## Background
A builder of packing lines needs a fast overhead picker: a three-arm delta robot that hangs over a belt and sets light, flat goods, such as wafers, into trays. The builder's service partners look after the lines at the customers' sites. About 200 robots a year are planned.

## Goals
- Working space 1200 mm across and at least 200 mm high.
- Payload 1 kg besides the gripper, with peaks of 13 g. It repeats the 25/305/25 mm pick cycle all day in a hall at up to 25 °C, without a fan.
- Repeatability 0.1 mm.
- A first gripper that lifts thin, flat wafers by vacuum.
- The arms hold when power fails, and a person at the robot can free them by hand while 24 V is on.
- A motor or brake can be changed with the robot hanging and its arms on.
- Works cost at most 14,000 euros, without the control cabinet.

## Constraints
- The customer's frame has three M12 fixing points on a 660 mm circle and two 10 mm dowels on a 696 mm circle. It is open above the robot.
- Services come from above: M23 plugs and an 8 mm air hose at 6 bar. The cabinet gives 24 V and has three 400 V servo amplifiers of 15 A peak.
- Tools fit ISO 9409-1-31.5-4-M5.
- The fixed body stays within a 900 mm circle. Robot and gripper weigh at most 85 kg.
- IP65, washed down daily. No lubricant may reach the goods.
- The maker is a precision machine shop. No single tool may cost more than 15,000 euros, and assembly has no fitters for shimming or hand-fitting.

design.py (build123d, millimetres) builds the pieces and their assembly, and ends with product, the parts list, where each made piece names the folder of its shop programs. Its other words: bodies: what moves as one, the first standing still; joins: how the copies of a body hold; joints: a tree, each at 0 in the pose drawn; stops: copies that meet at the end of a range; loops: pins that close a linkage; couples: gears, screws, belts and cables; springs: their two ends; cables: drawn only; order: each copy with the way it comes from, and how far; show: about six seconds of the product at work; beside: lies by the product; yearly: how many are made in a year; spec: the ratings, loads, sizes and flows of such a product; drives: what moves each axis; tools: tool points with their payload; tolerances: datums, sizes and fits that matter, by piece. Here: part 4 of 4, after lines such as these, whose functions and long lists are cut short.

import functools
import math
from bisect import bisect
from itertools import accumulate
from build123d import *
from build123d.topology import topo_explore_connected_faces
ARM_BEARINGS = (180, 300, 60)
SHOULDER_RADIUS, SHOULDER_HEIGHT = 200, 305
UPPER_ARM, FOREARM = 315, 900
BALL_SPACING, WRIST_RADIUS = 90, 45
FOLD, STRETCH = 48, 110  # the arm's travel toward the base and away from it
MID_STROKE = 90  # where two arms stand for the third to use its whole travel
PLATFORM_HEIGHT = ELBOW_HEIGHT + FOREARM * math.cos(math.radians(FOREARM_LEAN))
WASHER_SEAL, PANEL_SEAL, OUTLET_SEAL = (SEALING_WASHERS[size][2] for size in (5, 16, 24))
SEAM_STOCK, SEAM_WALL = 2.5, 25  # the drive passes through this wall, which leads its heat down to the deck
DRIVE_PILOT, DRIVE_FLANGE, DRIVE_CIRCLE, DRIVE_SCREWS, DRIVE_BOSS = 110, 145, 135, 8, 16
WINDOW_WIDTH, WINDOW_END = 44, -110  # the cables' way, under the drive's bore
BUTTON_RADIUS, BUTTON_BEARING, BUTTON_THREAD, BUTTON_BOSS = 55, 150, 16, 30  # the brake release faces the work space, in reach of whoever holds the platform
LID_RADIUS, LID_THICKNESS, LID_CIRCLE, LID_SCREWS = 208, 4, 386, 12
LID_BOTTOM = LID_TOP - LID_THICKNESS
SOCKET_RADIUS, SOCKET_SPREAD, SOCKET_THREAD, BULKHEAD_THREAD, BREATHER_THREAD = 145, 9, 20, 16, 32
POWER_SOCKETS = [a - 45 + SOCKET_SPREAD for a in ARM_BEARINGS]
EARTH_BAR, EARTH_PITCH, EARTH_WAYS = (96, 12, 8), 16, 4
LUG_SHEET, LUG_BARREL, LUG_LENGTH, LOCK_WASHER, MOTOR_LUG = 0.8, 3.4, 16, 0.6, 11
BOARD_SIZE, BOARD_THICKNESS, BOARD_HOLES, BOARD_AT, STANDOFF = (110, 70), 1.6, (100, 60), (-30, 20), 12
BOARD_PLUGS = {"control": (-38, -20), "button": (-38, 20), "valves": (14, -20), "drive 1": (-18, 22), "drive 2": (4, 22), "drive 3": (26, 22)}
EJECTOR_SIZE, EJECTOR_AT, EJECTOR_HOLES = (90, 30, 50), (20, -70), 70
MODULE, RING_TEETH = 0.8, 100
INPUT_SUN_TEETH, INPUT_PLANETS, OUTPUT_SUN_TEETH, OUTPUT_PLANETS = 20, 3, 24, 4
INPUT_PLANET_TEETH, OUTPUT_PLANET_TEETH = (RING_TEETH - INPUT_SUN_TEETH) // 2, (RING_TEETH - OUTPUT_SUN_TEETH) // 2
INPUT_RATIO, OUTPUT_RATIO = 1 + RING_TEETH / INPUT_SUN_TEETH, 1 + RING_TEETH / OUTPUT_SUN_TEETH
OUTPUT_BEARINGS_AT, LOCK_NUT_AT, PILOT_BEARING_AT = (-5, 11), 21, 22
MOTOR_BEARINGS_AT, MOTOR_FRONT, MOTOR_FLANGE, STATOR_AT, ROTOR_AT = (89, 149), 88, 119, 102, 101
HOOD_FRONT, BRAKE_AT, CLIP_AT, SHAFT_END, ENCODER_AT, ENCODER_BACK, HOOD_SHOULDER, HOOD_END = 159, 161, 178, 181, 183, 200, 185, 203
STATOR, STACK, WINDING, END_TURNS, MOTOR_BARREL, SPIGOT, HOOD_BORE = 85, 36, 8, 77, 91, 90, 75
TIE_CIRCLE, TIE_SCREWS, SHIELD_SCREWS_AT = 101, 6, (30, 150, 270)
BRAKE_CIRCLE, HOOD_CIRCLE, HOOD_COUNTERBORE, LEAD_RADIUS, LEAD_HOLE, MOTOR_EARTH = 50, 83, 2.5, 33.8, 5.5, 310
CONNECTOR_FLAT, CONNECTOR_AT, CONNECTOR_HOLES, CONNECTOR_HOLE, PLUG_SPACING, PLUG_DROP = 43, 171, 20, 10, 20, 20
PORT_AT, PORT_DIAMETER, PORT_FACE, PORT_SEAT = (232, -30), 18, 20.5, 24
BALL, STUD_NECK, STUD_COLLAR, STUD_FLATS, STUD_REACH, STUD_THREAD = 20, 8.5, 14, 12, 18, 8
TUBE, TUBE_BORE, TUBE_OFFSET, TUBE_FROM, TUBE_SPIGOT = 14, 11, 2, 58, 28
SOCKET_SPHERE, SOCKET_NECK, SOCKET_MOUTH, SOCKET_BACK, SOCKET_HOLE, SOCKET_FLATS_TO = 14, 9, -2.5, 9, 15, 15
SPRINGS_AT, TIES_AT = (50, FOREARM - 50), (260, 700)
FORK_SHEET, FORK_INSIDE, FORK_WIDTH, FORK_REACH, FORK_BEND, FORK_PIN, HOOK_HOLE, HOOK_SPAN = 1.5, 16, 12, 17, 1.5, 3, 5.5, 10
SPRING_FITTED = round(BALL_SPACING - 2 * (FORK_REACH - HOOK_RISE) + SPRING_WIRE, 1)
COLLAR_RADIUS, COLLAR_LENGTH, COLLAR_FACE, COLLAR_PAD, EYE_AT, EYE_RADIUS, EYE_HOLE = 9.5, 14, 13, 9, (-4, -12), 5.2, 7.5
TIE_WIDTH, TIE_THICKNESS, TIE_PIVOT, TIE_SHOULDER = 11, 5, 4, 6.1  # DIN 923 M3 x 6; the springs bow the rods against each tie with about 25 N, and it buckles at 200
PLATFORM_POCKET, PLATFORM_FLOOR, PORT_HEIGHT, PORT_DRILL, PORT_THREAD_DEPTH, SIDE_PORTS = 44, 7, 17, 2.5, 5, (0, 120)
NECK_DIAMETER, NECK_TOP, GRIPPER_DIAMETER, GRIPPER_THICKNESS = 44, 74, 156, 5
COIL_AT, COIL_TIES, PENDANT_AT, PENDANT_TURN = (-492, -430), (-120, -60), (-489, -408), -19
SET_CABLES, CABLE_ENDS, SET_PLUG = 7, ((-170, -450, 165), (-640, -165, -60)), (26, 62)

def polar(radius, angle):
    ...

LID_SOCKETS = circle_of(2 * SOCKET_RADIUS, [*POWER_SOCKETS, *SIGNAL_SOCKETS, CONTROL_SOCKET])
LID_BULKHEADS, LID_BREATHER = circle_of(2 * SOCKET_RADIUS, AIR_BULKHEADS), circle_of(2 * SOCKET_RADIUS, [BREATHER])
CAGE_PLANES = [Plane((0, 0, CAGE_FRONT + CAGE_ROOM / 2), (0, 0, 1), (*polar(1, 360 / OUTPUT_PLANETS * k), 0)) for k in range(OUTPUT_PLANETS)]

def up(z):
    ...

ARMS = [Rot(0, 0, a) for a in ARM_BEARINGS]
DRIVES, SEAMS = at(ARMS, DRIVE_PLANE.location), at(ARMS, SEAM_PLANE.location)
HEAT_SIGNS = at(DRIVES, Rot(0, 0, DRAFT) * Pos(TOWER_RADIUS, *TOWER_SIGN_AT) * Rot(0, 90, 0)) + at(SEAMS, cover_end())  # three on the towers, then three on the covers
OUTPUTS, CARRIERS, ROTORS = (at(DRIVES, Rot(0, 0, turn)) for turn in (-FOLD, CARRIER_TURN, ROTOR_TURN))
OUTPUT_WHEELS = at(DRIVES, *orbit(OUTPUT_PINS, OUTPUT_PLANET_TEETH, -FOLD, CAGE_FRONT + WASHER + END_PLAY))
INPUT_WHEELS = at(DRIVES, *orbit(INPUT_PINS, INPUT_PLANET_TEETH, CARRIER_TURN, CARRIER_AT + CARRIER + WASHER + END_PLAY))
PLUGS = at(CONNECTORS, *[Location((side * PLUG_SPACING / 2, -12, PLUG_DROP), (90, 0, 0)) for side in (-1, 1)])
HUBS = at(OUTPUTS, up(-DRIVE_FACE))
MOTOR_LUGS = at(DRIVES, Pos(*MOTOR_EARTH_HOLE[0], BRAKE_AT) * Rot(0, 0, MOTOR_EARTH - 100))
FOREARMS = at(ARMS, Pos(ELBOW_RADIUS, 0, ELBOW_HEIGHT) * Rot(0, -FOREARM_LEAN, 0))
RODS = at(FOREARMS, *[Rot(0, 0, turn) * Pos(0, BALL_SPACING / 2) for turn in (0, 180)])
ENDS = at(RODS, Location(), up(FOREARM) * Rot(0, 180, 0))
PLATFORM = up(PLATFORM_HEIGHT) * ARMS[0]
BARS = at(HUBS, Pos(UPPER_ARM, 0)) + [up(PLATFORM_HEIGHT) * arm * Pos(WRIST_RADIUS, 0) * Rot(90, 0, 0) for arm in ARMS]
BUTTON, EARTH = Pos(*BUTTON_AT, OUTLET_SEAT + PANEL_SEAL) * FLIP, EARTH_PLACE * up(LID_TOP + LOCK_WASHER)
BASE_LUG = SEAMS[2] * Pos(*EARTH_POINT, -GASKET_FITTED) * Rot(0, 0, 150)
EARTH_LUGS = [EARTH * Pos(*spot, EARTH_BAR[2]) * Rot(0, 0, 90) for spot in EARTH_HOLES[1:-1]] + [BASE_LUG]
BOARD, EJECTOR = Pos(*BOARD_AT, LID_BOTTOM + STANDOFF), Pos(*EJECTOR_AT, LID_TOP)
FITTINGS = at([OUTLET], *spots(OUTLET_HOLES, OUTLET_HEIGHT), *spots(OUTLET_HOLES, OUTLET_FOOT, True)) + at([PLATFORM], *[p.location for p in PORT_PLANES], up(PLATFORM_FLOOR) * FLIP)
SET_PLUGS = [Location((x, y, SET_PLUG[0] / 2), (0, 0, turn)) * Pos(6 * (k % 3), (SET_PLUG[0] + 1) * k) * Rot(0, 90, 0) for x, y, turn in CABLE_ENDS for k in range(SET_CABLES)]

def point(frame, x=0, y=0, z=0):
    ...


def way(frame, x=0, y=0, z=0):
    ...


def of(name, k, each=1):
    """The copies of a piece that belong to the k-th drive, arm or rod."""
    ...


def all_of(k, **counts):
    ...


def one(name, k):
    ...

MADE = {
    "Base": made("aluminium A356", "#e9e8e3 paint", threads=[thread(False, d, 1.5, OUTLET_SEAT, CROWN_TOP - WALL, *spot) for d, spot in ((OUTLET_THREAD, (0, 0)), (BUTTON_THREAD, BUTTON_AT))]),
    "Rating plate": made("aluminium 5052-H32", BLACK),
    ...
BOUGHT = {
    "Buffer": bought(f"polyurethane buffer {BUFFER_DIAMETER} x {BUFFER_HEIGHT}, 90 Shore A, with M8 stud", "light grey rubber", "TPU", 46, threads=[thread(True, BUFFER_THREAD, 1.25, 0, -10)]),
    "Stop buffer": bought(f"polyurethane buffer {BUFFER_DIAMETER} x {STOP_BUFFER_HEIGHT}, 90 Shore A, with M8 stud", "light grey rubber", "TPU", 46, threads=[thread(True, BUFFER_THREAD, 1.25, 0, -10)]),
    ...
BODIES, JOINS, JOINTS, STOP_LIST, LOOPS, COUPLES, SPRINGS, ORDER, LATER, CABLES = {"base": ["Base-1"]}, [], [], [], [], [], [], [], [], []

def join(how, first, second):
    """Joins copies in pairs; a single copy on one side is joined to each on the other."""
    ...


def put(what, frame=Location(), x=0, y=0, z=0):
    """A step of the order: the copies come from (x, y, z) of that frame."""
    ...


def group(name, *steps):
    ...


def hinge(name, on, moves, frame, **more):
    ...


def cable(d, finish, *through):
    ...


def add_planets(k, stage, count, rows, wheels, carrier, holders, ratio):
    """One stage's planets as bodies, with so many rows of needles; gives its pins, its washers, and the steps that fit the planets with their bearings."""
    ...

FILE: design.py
def add_drive(k):
    d, this = DRIVES[k], lambda name: one(name, k)
    arm, carrier, rotor, shoulder = (f"{name} {k + 1}" for name in ("upper arm", "carrier", "rotor", "shoulder"))
    outer, inner, dowels = (of(name, k, 2) for name in ("Output bearing outer", "Output bearing inner", "Ring dowel"))
    BODIES[arm] = all_of(k, Upper_arm=1, Output_shaft=1, Output_bearing_inner=2, Lock_nut=1, Pilot_bearing_outer=1, Arm_dowel=1, Load_ring=1, Arm_screw=7, Hub_cap=1, Cap_grommet=1, Arm_grommet=1, Arm_plug=1,
                         Crossbar=1, Ball_stud=2) + [this("Cap O-ring")]
    BODIES[carrier] = all_of(k, Input_carrier=1, Input_cheek=1, Output_sun=1, Pilot_bearing_inner=1)
    BODIES[rotor] = all_of(k, Rotor_shaft=1, Rotor=1, Input_sun=1, Front_bearing_inner=1, Rear_bearing_inner=1, Brake_key=1, Brake_hub=1, Brake_circlip=1, Encoder_magnet=1)
    # The controller limits the three arms together, to the working space
    hinge(shoulder, "base", arm, d * up(8), range=[0, FOLD + STRETCH], after={f"shoulder {n + 1}": MID_STROKE for n in range(3) if n != k})
    STOP_LIST.extend({"joint": shoulder, "at": angle, "between": [this("Upper arm"), this(buffer)]} for angle, buffer in ((0, "Buffer"), (FOLD + STRETCH, "Stop buffer")))
    hinge(carrier, arm, carrier, d * up(PILOT_BEARING_AT + 3))
    hinge(rotor, "base", rotor, d * up(STATOR_AT + STACK / 2))
    pins, washers, planets = add_planets(k, "Output", OUTPUT_PLANETS, 2, OUTPUT_WHEELS, arm, [this("Output shaft")], -RING_TEETH / OUTPUT_PLANET_TEETH)
    output_steps = []
    for n, planet in enumerate(planets):  # grease holds its washers on a planet until the pin is in
        outward = OUTPUTS[k] * CAGE_PLANES[n].location
        output_steps += [planet, put(f"@{planet['group']}", outward, z=70), put(washers[n::OUTPUT_PLANETS], outward, z=70), put(pins[n], d, z=60)]
    COUPLES.append({"follows": carrier, "drive": shoulder, "ratio": OUTPUT_RATIO - 1, "between": [this("Output sun"), of("Output planet", k, OUTPUT_PLANETS)[0]], "planet": True})
    pins, washers, planets = add_planets(k, "Input", INPUT_PLANETS, 1, INPUT_WHEELS, carrier, all_of(k, Input_carrier=1, Input_cheek=1), -RING_TEETH / INPUT_PLANET_TEETH * OUTPUT_RATIO)
    input_steps = [*planets, *[put(what, d, z=60) for what in (pins, washers[:INPUT_PLANETS], *(f"@{planet['group']}" for planet in planets), washers[INPUT_PLANETS:], this("Input cheek"))]]
    COUPLES.append({"follows": rotor, "drive": shoulder, "ratio": INPUT_RATIO * OUTPUT_RATIO, "between": [this("Input sun"), of("Input planet", k, INPUT_PLANETS)[0]], "planet": True})
    join("press", outer + all_of(k, Lip_seal=1, Drive_dowel=1), this("Gear housing"))
    join("press", dowels, this("Ring housing"))
    join("press", [*inner, this("Arm dowel")], this("Output shaft"))
    join("press", this("Pilot bearing inner"), this("Output sun"))
    join("press", this("Output sun"), this("Input carrier"))
    join("press", all_of(k, Input_sun=1, Rotor=1, Front_bearing_inner=1, Rear_bearing_inner=1), this("Rotor shaft"))
    join("press", this("Stator"), this("Motor housing"))  # the housing is warmed for it
    join("press", all_of(k, Front_bearing_outer=1, Input_seal=1), this("Motor shield"))
    join("glue", this("Thrust ring"), this("Motor shield"))
    join("press", of("Motor plug", k, 2), this("Motor connector"))  # a keyed plug with a quarter-turn locking ring
    join("press", [this("Cap O-ring"), this("Arm grommet"), this("Arm plug")], this("Upper arm"))
    join("press", [this("Cap O-ring"), this("Cap grommet")], this("Hub cap"))
    join("glue", this("Crossbar"), this("Upper arm"))
    # A sleeve backs the front output bearing's inner ring while the shaft is pressed in; the rear bearing follows, pressed on both rings, with flange and housing on the anvil.
    # On the bench the rotor and its bearings are pressed onto the shaft, which then goes into the stator; here both parts of a bought unit come in one step
    ORDER.extend([
        group(f"gearbox {k + 1}", put(this("Gear housing")), put([outer[0], inner[0]], d, z=-40), put(this("Lip seal"), d, z=-20), put(this("Output shaft"), d, z=-90), put([outer[1], inner[1]], d, z=60),
              put(this("Lock nut"), d, z=50), *output_steps,
              group(f"ring housing {k + 1}", put(this("Ring housing")), put(dowels[0], d, z=-20), put(dowels[1], d, z=20)), put(f"@ring housing {k + 1}", d, z=50), put(this("Ring gear"), d, z=60),
              group(carrier, put(this("Input carrier")), put(this("Output sun"), d, z=-20), *input_steps, put(all_of(k, Pilot_bearing_outer=1, Pilot_bearing_inner=1), d, z=-20)), put(f"@{carrier}", d, z=70),
              put(this("Pilot O-ring"), d, z=90), put(all_of(k, Arm_dowel=1, Drive_dowel=1), d, z=-20)),
        put(f"@gearbox {k + 1}", d, z=-120), put(of("Drive screw", k, DRIVE_SCREWS), d, z=-40), put(this("Stop buffer"), z=200),
        group(f"motor {k + 1}", put(this("Motor housing")), put(this("Wave spring"), d, z=-80), put(all_of(k, Rear_bearing_outer=1, Rear_bearing_inner=1), d, z=-80), put(all_of(k, Stator=1, Rotor=1), d, z=-70),
              put(this("Stator screw"), d, y=20), put(this("Rotor shaft"), d, z=-125), put(all_of(k, Front_bearing_outer=1, Front_bearing_inner=1), d, z=-20), put(this("Motor shield"), d, z=-20), put(of("Shield screw", k, 3), d, z=90), put(this("Input seal"), d, z=-20),
              put(this("Thrust ring"), d, z=-20), put(this("Input sun"), d, z=-40), put(this("Brake key"), ROTORS[k], y=60), put(this("Motor lug"), d, z=30), put(this("Motor earth screw"), d, z=30),
              put(all_of(k, Brake=1, Brake_hub=1), d, z=50), put(of("Brake screw", k, 3), d, z=50), put(this("Brake circlip"), d, z=20), put(all_of(k, Encoder=1, Encoder_magnet=1), d, z=20),
              put(this("Brake hood"), d, z=50), put(of("Encoder screw", k, 2), d, z=20), put(of("Hood screw", k, 4), d, z=60),
              put(this("Motor connector"), d, y=-20), put(of("Connector screw", k, 2), d, y=-40), put(of("Motor plug", k, 2), d, z=-12)),
        put(f"@motor {k + 1}", d, z=160), put(of("Motor screw", k, TIE_SCREWS), d, z=200),
    ])
    hub = HUBS[k]
    LATER.extend([
        group(f"arm {k + 1}", put(this("Upper arm")), put(this("Crossbar"), hub, z=70), put(one("Ball stud", 2 * k), hub, z=-20), put(one("Ball stud", 2 * k + 1), hub, z=20),
              put(this("Arm grommet"), hub, z=-20), put(this("Arm plug"), hub, z=20)),
        put(f"@arm {k + 1}", hub, z=-60), put(this("Load ring"), hub, z=-80), put(of("Arm screw", k, 7), hub, z=-80),
        group(f"cap {k + 1}", put(this("Hub cap")), put(this("Cap O-ring"), hub, z=15), put(this("Cap grommet"), hub, z=-10)), put(f"@cap {k + 1}", hub, z=-30),
    ])


SPREAD = BALL / 2 - SOCKET_MOUTH + 0.2  # a socket's way off its ball


def add_rod(r):
    """One of the six forearm rods, on its elbow ball and its wrist ball."""
    rod, name, ends = RODS[r], f"rod {r + 1}", of("Rod end", r, 2)
    BODIES[name] = all_of(r, Forearm_tube=1, Rod_end=2, Socket_liner=2, Fork_pin=2, Tie_collar=2, Hose_bush=2, Tie_screw=2)
    join("glue", ends + of("Tie collar", r, 2), one("Forearm tube", r))  # in a jig that holds both sockets on balls and the collars by their pivots
    join("press", of("Socket liner", r, 2) + of("Fork pin", r, 2), ends)
    JOINTS.append({"name": f"elbow {r + 1}", "type": "ball", "on": f"upper arm {r // 2 + 1}", "moves": name, "at": point(rod), "axis": way(rod, y=1)})
    if r:
        LOOPS.append({"type": "ball", "between": [name, "platform"], "at": point(rod, z=FOREARM), "axis": way(rod, y=1)})
    else:
        JOINTS.append({"name": "wrist", "type": "ball", "on": name, "moves": "platform", "at": point(rod, z=FOREARM), "axis": way(rod, y=1)})
    collars = of("Tie collar", r, 2)
    join("press", of("Hose bush", r, 2), collars)
    ORDER.append(group(name, put(one("Forearm tube", r)), put(collars[0], rod, z=-260), put(collars[1], rod, z=260), put(ends[0], rod, z=-40), put(ends[1], rod, z=40), put(of("Hose bush", r, 2), rod, z=20)))
    ORDER.append({"put": [f"@{name}"], "path": [way(rod, y=SPREAD), way(FOREARMS[r // 2], x=150)]})


def add_links(k):
    """The two springs and the two ties between a pair of rods."""
    pair, across = FOREARMS[k], Rot(0, 90, 0)
    for n in range(2):
        forks, pins = ([one(name, 4 * k + n + 2 * side) for side in range(2)] for name in ("Spring fork", "Fork pin"))
        bushes = [of("Fork bush", 4 * k + n + 2 * side, 2) for side in range(2)]
        spring, tie = one("Spring", 2 * k + n), one("Tie", 2 * k + n)
        # Each spring is hooked into two forks, which its pull keeps in line; the three stand as one link between the rods
        SPRINGS.append({"copy": spring, **{end: [f"spring {2 * k + n + 1}", point(pair, 0, side * SPRING_FITTED / 2, SPRINGS_AT[n])] for end, side in (("from", -1), ("to", 1))}})
        for name, parts, x, z in ((f"spring {2 * k + n + 1}", [*forks, *bushes[0], *bushes[1], spring], FORK_INSIDE / 2 + FORK_SHEET / 2, SPRINGS_AT[n]), (f"tie {2 * k + n + 1}", [tie], COLLAR_FACE + TIE_THICKNESS / 2, TIES_AT[n])):
            BODIES[name] = parts
            hinge(name, f"rod {2 * k + 1}", name, pair * Pos(x, BALL_SPACING / 2, z) * across)
            LOOPS.append({"between": [name, f"rod {2 * k + 2}"], "at": point(pair, x, -BALL_SPACING / 2, z), "axis": way(pair, x=1)})
        for fork, both, side, end in zip(forks, bushes, (1, -1), ENDS[4 * k + n::2]):
            join("press", both, fork)
            ORDER.append(group(fork.lower(), put(fork), *[{"put": [bush], "path": [way(end, x=x), way(end, z=15)]} for bush, x in zip(both, (4, -4))]))
            ORDER.append({"put": [f"@{fork.lower()}"], "path": [way(pair, y=-side * 20), way(pair, x=100)]})
        ORDER.extend([put(spring, pair, x=100), put(pins, pair, x=60), put(tie, pair, x=100), put([one("Tie screw", 4 * k + n + 2 * side) for side in range(2)], pair, x=60)])


WORLD = Location()
ORDER.append(put("Base-1"))
for k in range(3):
    add_drive(k)
join("glue", "Rating plate-1", "Base-1")
join("glue", of("Heat sign", 0, 3), "Base-1")
join("glue", of("Heat sign", 1, 3), of("Drive cover", 0, 3))
join("press", of("Standoff", 0, 4), "Lid-1")  # clinched
ORDER += [
    put("Rating plate-1", z=300), *[put(one("Heat sign", n), HEAT_SIGNS[n], z=100) for n in range(3)], put(of("Buffer", 0, 3), z=400),
    put("Outlet seal-1", z=200), put("Air outlet-1", z=200), *[put(one("Hose fitting", n), FITTINGS[n], z=(150, 250)[n // 3]) for n in range(6)],
    put("Panel seal-3", z=200), put("Release button-1", z=200),
    group("lid", put("Lid-1"), put(of("Standoff", 0, 4), z=-20), put(of("Panel seal", 0, 2) + of("Earth seal", 0, 2), z=-40), put(all_of(0, Power_socket=3, Signal_socket=4, Air_bulkhead=2, Breather=1), z=-40),
          put(all_of(0, Socket_nut=7, Bulkhead_nut=2, Breather_nut=1), z=40), put(["Earth lock washer-6", "Earth lock washer-7"], z=40), put("Earth bar-1", z=40), put(of("Earth screw", 0, 2), z=-40),
          *[put(of(name, 0, EARTH_WAYS), z=40) for name in ("Earth lug", "Earth lock washer", "Bonding screw")], put("Brake board-1", z=40), put(of("Board screw", 0, 4), z=40),
          put("Ejector-1", z=40), put(of("Ejector seal", 0, 2), z=-40), put(of("Ejector screw", 0, 2), z=-40)),
    put("Lid O-ring-1", z=-60), put("@lid", z=-110), put(of("Sealing washer", 1, LID_SCREWS), z=-60), put(of("Lid screw", 0, LID_SCREWS), z=-60),
    *[put(name, BASE_LUG, z=15) for name in ("Earth lug-5", "Earth lock washer-5", "Bonding screw-5")], *LATER,
]
for k, seam in enumerate(SEAMS):
    ORDER += [put(one("Cover gasket", k), DRIVES[k], z=200), put(one("Drive cover", k), DRIVES[k], z=200), *[put(of(name, k, 4), seam, z=160) for name in ("Cover sleeve", "Sealing washer", "Cover screw")],
              put(one("Heat sign", 3 + k), HEAT_SIGNS[3 + k], z=100)]

BODIES["platform"] = all_of(0, Platform=1, Tool_disc=1, Tool_neck=1, Gripper_plate=1, Tool_screw=4) + of("Tool O-ring", 0, 2) + of("Crossbar", 1, 3) + of("Ball stud", 1, 6) + of("Hose fitting", 2, 3)
join("glue", of("Crossbar", 1, 3), "Platform-1")
join("glue", "Tool disc-1", "Tool neck-1")
ORDER += [put(one("Socket liner", 2 * r), rod, y=20) for r, rod in enumerate(RODS)]
add_rod(0)
ORDER += [
    group("platform", put("Platform-1"), *[put(one("Crossbar", n), BARS[n], z=45) for n in range(3, 6)],
          *[{"put": [one("Ball stud", n)], "path": [way(BARS[n // 2], z=(-15, 15)[n % 2]), [0, 0, 40]]} for n in range(6, 12)], *[put(one("Hose fitting", n), FITTINGS[n], z=40) for n in range(6, 9)],
          *[{"put": [one("Socket liner", 2 * r + 1)], "path": [way(rod, y=SPREAD), [0, 0, 40]]} for r, rod in enumerate(RODS)]),
    {"put": ["@platform"], "path": [way(RODS[0], y=-SPREAD), [0, 0, 100]]},
]
for r in range(1, 6):
    add_rod(r)
for k in range(3):
    add_links(k)
ORDER += [put("Tool O-ring-1", z=20), group("tool", put("Tool neck-1"), put("Tool disc-1", z=-30)), *[put(name, z=80) for name in ("@tool", "Tool O-ring-2", "Gripper plate-1", of("Tool screw", 0, 4))]]
PENDANT_PARTS = ["Pendant lead-1", "Pendant-1", "Keypad-1", "Stop collar-1", "Stop button-1"]
ORDER += [put(PENDANT_PARTS, z=150), put(of("Cable plug", 0, 2 * SET_CABLES), z=150)]

# Rails, all from the controller's cabinet:
#   motors: 3 x 400 V from one amplifier each, 4.2 A rated, 12 A peak; Power socket 1 to 3, 4 x 0.75 mm2 and a brake pair, screened, to the power plug of each Motor connector
#   encoders: 5 V, 0.1 A from each amplifier, with the winding's thermistor; Signal socket 1 to 3, four screened pairs, to the feedback plug; they count the motor's turns without power too
#   24 V, 2 A: Signal socket 4 to the Brake board (J1), behind its self-resetting 2.5 A fuse; it feeds the Ejector's two valves and vacuum switch (J3) and the Release button (J2)
#   brakes: 24 V, 0.45 A each, from the cabinet's brake relay or, while the Release button is pressed, from the 24 V rail; by J4 to J6, then as the fifth and sixth core of each power cable;
#     a 33 V suppressor across each coil lets it close in some 15 ms
#   stop: category 1; at the pendant's Stop button the amplifiers brake with peak torque, then the cabinet's two contactors and its brake relay open; if the mains fail, they short the windings
#   earth: each power cable's earth core and screen go to a screw of their own on the Earth bar, as does the wire to the base; in each motor the core ends on the Motor lug
#   air: 6 bar at Air bulkhead 1, exhaust at 2, and the Breather vents a leak; the blow-off, sensing and vacuum hoses run through arms 1, 2 and 3 to the platform
# All that runs from the lid to the base has a loop, so that the lid can be drawn 200 out and unplugged there.
UP, DOWN, INSIDE = (0, 0, 1), (0, 0, -1), LID_BOTTOM + 14
HOSE_CRESTS, INTO_PORT = (450, 430, 410), ((62, 0, PORT_HEIGHT), (-1, 0, 0))
WRIST_LOOPS = ([((112, 8, -35), UP), INTO_PORT], [((135, 20, -55), (0.5, -0.1, 1)), ((170, 5, 10), UP), ((145, 0, 32), (-1, 0, -0.1)), ((105, 0, PORT_HEIGHT), (-1, 0, 0)), INTO_PORT],
               [((-5, -15, -105), (-1, 1, 0.6)), ((-15, 5, -70), (0.2, 0.4, 1))])  # each reaches the rim of the working space


def header(name):
    return "base", BOARD, (*BOARD_PLUGS[name], BOARD_THICKNESS + 8), DOWN


def service_loop(radius, start, sweep, low, high, centre=(0, 0), frame=WORLD):
    """Points on a helix in the base's room, from the bearing start; a negative sweep runs clockwise."""
    steps, rise = math.ceil(abs(sweep) / 75), (high - low) / math.radians(abs(sweep))
    bearings = [start + sweep * n / steps for n in range(steps + 1)]
    return [("base", frame * Pos(centre), (*polar(radius, a), low + (high - low) * n / steps), (*polar(radius, a + math.copysign(90, sweep)), rise)) for n, a in enumerate(bearings)]


for k, (arm, hub, pair) in enumerate(zip(ARMS, HUBS, FOREARMS)):
    for side, d, finish, socket in ((0, 9, "orange rubber", LID_SOCKETS[k]), (1, 6.5, "grey rubber", LID_SOCKETS[3 + k])):
        x = SHOULDER_RADIUS + (side - 0.5) * PLUG_SPACING
        cable(d, finish, ("base", PLUGS[2 * k + side], (0, 0, 40), UP), ("base", arm, (x, -118, 203), DOWN), ("base", arm, (x + 8, -124, 155), (0.3, -0.4, -1)),
              *service_loop(46 + 12 * side, -20, -150, 112 + 14 * side, 112 + 14 * side, (165, -165), arm), ("base", WORLD, (*socket, INSIDE + 16), DOWN), ("base", WORLD, (*socket, INSIDE - 2 * side), DOWN))
    d = DRIVES[k]
    terminal = lambda x: ("base", d, (x, -CONNECTOR_FLAT, CONNECTOR_AT), (0, -1, 0.4))
    for x, finish in zip((-1.7, 0, 1.7), ("brown rubber", "black rubber", "grey rubber")):
        cable(1.6, finish, ("base", d, (x, -LEAD_RADIUS, STATOR_AT + STACK + WINDING - 1), UP), ("base", d, (x, -LEAD_RADIUS, BRAKE_AT - 1), UP), terminal(x))
    thermistor = (0.8, -LEAD_RADIUS + 1.5)  # its twin lead leaves the winding beside the phases
    cable(1.6, "blue rubber", ("base", d, (*thermistor, STATOR_AT + STACK + WINDING - 1), UP), ("base", d, (*thermistor, BRAKE_AT - 1), UP), ("base", d, (thermistor[0], -CONNECTOR_FLAT, CONNECTOR_AT + 2), (0, -1, 0.4)))
    cable(1.6, "red rubber", ("base", d, (*polar(29.5, -115), CONNECTOR_AT - 3), (0.5, -1, 0)), terminal(-3.4))
    cable(1.6, "white rubber", ("base", d, (*polar(15, -65), ENCODER_AT), (0.3, -0.6, -1)), ("base", d, (*polar(29, -72), ENCODER_AT - 2.5), (0, -1, -0.1)), terminal(3.4))
    cable(1.8, "yellow green rubber", ("base", MOTOR_LUGS[k], (MOTOR_LUG, 0, LUG_BARREL / 2), (1, 0, 0)), ("base", d, (1, -CONNECTOR_FLAT, CONNECTOR_AT - 3), (0, -1, 0)))
    inboard, outboard = (polar(SOCKET_RADIUS + side * 6.5, POWER_SOCKETS[k]) for side in (-1, 1))
    cable(3, "black rubber", ("base", WORLD, (*inboard, INSIDE), UP), ("base", WORLD, (*polar(SOCKET_RADIUS - 20, POWER_SOCKETS[k]), 90), (*polar(-1, POWER_SOCKETS[k]), 0)), header(f"drive {k + 1}"))
    cable(2.6, "yellow green rubber", ("base", WORLD, (*outboard, INSIDE), UP), ("base", EARTH_LUGS[k], (LUG_LENGTH + 40, 0, 45), (-0.5, 0, -1)), ("base", EARTH_LUGS[k], (LUG_LENGTH, 0, LUG_BARREL / 2), (-1, 0, 0)))
    top = (EJECTOR_SIZE[0] / 3 * (k - 1), 0, EJECTOR_SIZE[2])
    finish = ("#6f8fc4 rubber", "black rubber", "#77757c rubber")[k]
    cable(6, finish, ("base", EJECTOR, top, UP), *service_loop(50 + 9 * k, -30 + 25 * k, 390, 116, 132), ("base", FITTINGS[3 + k], (0, 0, 6), DOWN))
    eye, body, rod = (EYE_AT[0], BALL_SPACING / 2 + TUBE_OFFSET + EYE_AT[1]), f"upper arm {k + 1}", f"rod {2 * k + 1}"
    wrist = up(PLATFORM_HEIGHT) * arm
    last = [("platform", wrist, spot, heading) for spot, heading in WRIST_LOOPS[k]]
    cable(6, finish, ("base", FITTINGS[k], (0, 0, 6), UP), ("base", arm, (14, 4, HOSE_CRESTS[k] - 57), (0.15, 0.1, 1)), ("base", arm, (75, 38, HOSE_CRESTS[k]), (1, 0.5, 0)), ("base", arm, (180, 88, HOSE_CRESTS[k] - 77), (0.45, 0.1, -1)),
          (body, hub, (0, 0, -52), UP), (body, hub, (0, 0, -28), UP), (body, hub, (40, -6, 0), (1, -0.15, 0)), (body, hub, (130, -19, 2), (1, -0.15, 0)), (body, hub, (206, -28, 6), (1, -0.05, 0)),
          (body, hub, (*PORT_AT, -PORT_FACE + 2), DOWN), (body, hub, (PORT_AT[0] + 1, PORT_AT[1], -30), (0.1, 0, -1)), (body, hub, (266, -34, -66), (1, 0, -0.5)), (body, hub, (296, 2, -80), (0, 1, 0)),
          (rod, pair, (24, 62, 75), (0, -0.3, 1)), (rod, pair, (12, 38, 185), (-0.18, -0.1, 1)), (rod, pair, (*eye, TIES_AT[0] - 12), UP), (rod, pair, (*eye, TIES_AT[0] + 12), UP),
          (rod, pair, (eye[0], eye[1] - 16, sum(TIES_AT) / 2), UP), (rod, pair, (*eye, TIES_AT[1] - 12), UP), (rod, pair, (*eye, TIES_AT[1] + 12), UP), *last, ("platform", FITTINGS[6 + k], (0, 0, 6), DOWN))
cable(2.6, "yellow green rubber", ("base", EARTH_LUGS[3], (LUG_LENGTH, 0, LUG_BARREL / 2), (1, 0, 0)), *service_loop(40, 110, 510, 50, 100, (105, 5), ARMS[2]),
      ("base", ARMS[2], (185, -70, 120), (0.6, -0.6, 0.8)), ("base", ARMS[2], (SHOULDER_RADIUS, -96, 170), (0, -0.4, 1)), ("base", SEAMS[2], (0, WINDOW_END + 14, -SEAM_WALL - 5), UP),
      ("base", BASE_LUG, (LUG_LENGTH + 18, 0, -10), UP), ("base", BASE_LUG, (LUG_LENGTH, 0, LUG_BARREL / 2), (-1, 0, 0)))
cable(6, "grey rubber", ("base", WORLD, (*LID_SOCKETS[6], INSIDE - 2), UP), header("control"))
cable(3, "black rubber", ("base", BUTTON, (0, 0, 26), UP), *service_loop(82, BUTTON_BEARING + 30, 330, 180, 120), header("button"))
cable(4, "grey rubber", ("base", EJECTOR, (-20, EJECTOR_SIZE[1] / 2, 28), (0, 1, 0.3)), header("valves"))
for n, bulkhead in enumerate(LID_BULKHEADS):
    port = (EJECTOR_SIZE[0] / 2 - 6, 12 * n - 6)
    span = Vector(EJECTOR_AT) + Vector(port) - Vector(bulkhead)
    cable(8, "blue rubber", ("base", WORLD, (*bulkhead, LID_BOTTOM - PANEL_SEAL + 20), UP), ("base", WORLD, Vector(*bulkhead, 90) + span / 2, span), ("base", EJECTOR, (*port, 32), DOWN))

for n in range(SET_CABLES):
    turns = []
    for step in range(28):
        angle = -70 - 45 * step
        radius = 172 + 15 * ((n * 3 + step // 8) % 5) + 5 * math.sin(step + n)
        turns.append(("base", Pos(*COIL_AT), (*polar(radius, angle), 8 + 9.5 * n + 1.2 * (step % 5)), (*polar(1, angle - 90), 0)))
    cable(13, "#b8a64a rubber" if n == 2 else "#b4b3b0 rubber", ("base", SET_PLUGS[n], (0, 0, SET_PLUG[1]), UP), *turns, ("base", SET_PLUGS[SET_CABLES + n], (0, 0, SET_PLUG[1]), DOWN))
for bearing in COIL_TIES:
    bight = [((202, 0, 2), (1, 0, 0)), ((246, 0, 16), UP), ((244, 0, 66), UP), ((202, 0, 80), (-1, 0, 0)), ((160, 0, 66), DOWN), ((158, 0, 16), DOWN), ((200, 0, 2), (1, 0, 0))]
    cable(4, "black plastic", *[("base", Pos(*COIL_AT) * Rot(0, 0, bearing), spot, heading) for spot, heading in bight])


def reach(x, y, depth):
    """The three shoulder angles that bring the platform to x, y and that far beyond the shoulder plane."""
    move = {}
    for k, a in enumerate(ARM_BEARINGS):
        out, side, _ = Vector(x, y).rotate(Axis.Z, -a)
        out += WRIST_RADIUS - SHOULDER_RADIUS
        far = math.hypot(out, depth)
        bend = math.acos((UPPER_ARM**2 + far**2 + side**2 - FOREARM**2) / (2 * UPPER_ARM * far))
        move[f"shoulder {k + 1}"] = round(FOLD + math.degrees(math.atan2(depth, out) - bend), 1)
    return move


PICKS = [((0, 0, 780), 0.9), ((600, 0, 680), 0.7), ((600, 0, 900), 0.4), ((600, 0, 680), 0.4), ((-600, 0, 680), 0.9), ((-600, 0, 900), 0.4), ((-600, 0, 680), 0.4),
         ((0, 600, 680), 0.8), ((0, 600, 900), 0.4), ((0, 600, 680), 0.4), ((0, -600, 680), 0.9), ((0, -600, 900), 0.4), ((0, 0, 900), 0.6), ((0, 0, 680), 0.7)]

product = {
    "name": "Three-axis delta picking robot",
    "yearly": 200,
    "pieces": {**{name: {"folder": name.lower().replace(" ", "_"), **piece} for name, piece in MADE.items()}, **BOUGHT},
    "bodies": BODIES,
    "joins": JOINS,
    "joints": JOINTS,
    "stops": STOP_LIST,
    "loops": LOOPS,
    "couples": COUPLES,
    "springs": SPRINGS,
    # The 25/305/25 cycle at 13 g asks 104 Nm rms of the worst drive; the tower takes that heat, and with all three at it the motor housings come to about 90 C in still air at 25
    "drives": [{"joint": f"shoulder {k + 1}", "by": [one("Stator", k), one("Rotor", k)], "rated": 105, "peak": 280, "speed": 1160, "brake": True} for k in range(3)],
    "tools": [{"on": "Gripper plate-1", "at": point(PLATFORM, z=NECK_TOP + GRIPPER_THICKNESS), "payload_kg": 1}],
    "tolerances": {"together": [["Input carrier", "Input cheek"]]},  # their pin holes are reamed in one stroke; they stay a marked pair
    "cables": CABLES,
    "order": ORDER,
    "show": [{"move": reach(*spot), "seconds": seconds} for spot, seconds in PICKS],
    "beside": PENDANT_PARTS + of("Cable plug", 0, 2 * SET_CABLES),
    "spec": {
        "grams": 78900,  # the robot's 75 kg, with 0.6 for the gripper and 3.3 for pendant and plugs
        "volts": 400,
        "ip": 65,
        "flows": [{"of": "air", "bar": 2, "in": point(FITTINGS[8], z=10), "out": point(PLATFORM, z=NECK_TOP + 2), "bore": 2}],  # at the blow-off pressure; suction goes the other way
        "loads": [{"joint": "shoulder 1", "newton_metres": 280}, {"on": "Gripper plate-1", "newtons": 300, "way": [1, 0, 0], "at": point(PLATFORM, z=NECK_TOP + GRIPPER_THICKNESS)}],  # peak torque, and payload, tool and platform (2.3 kg) at 13 g
    },
}
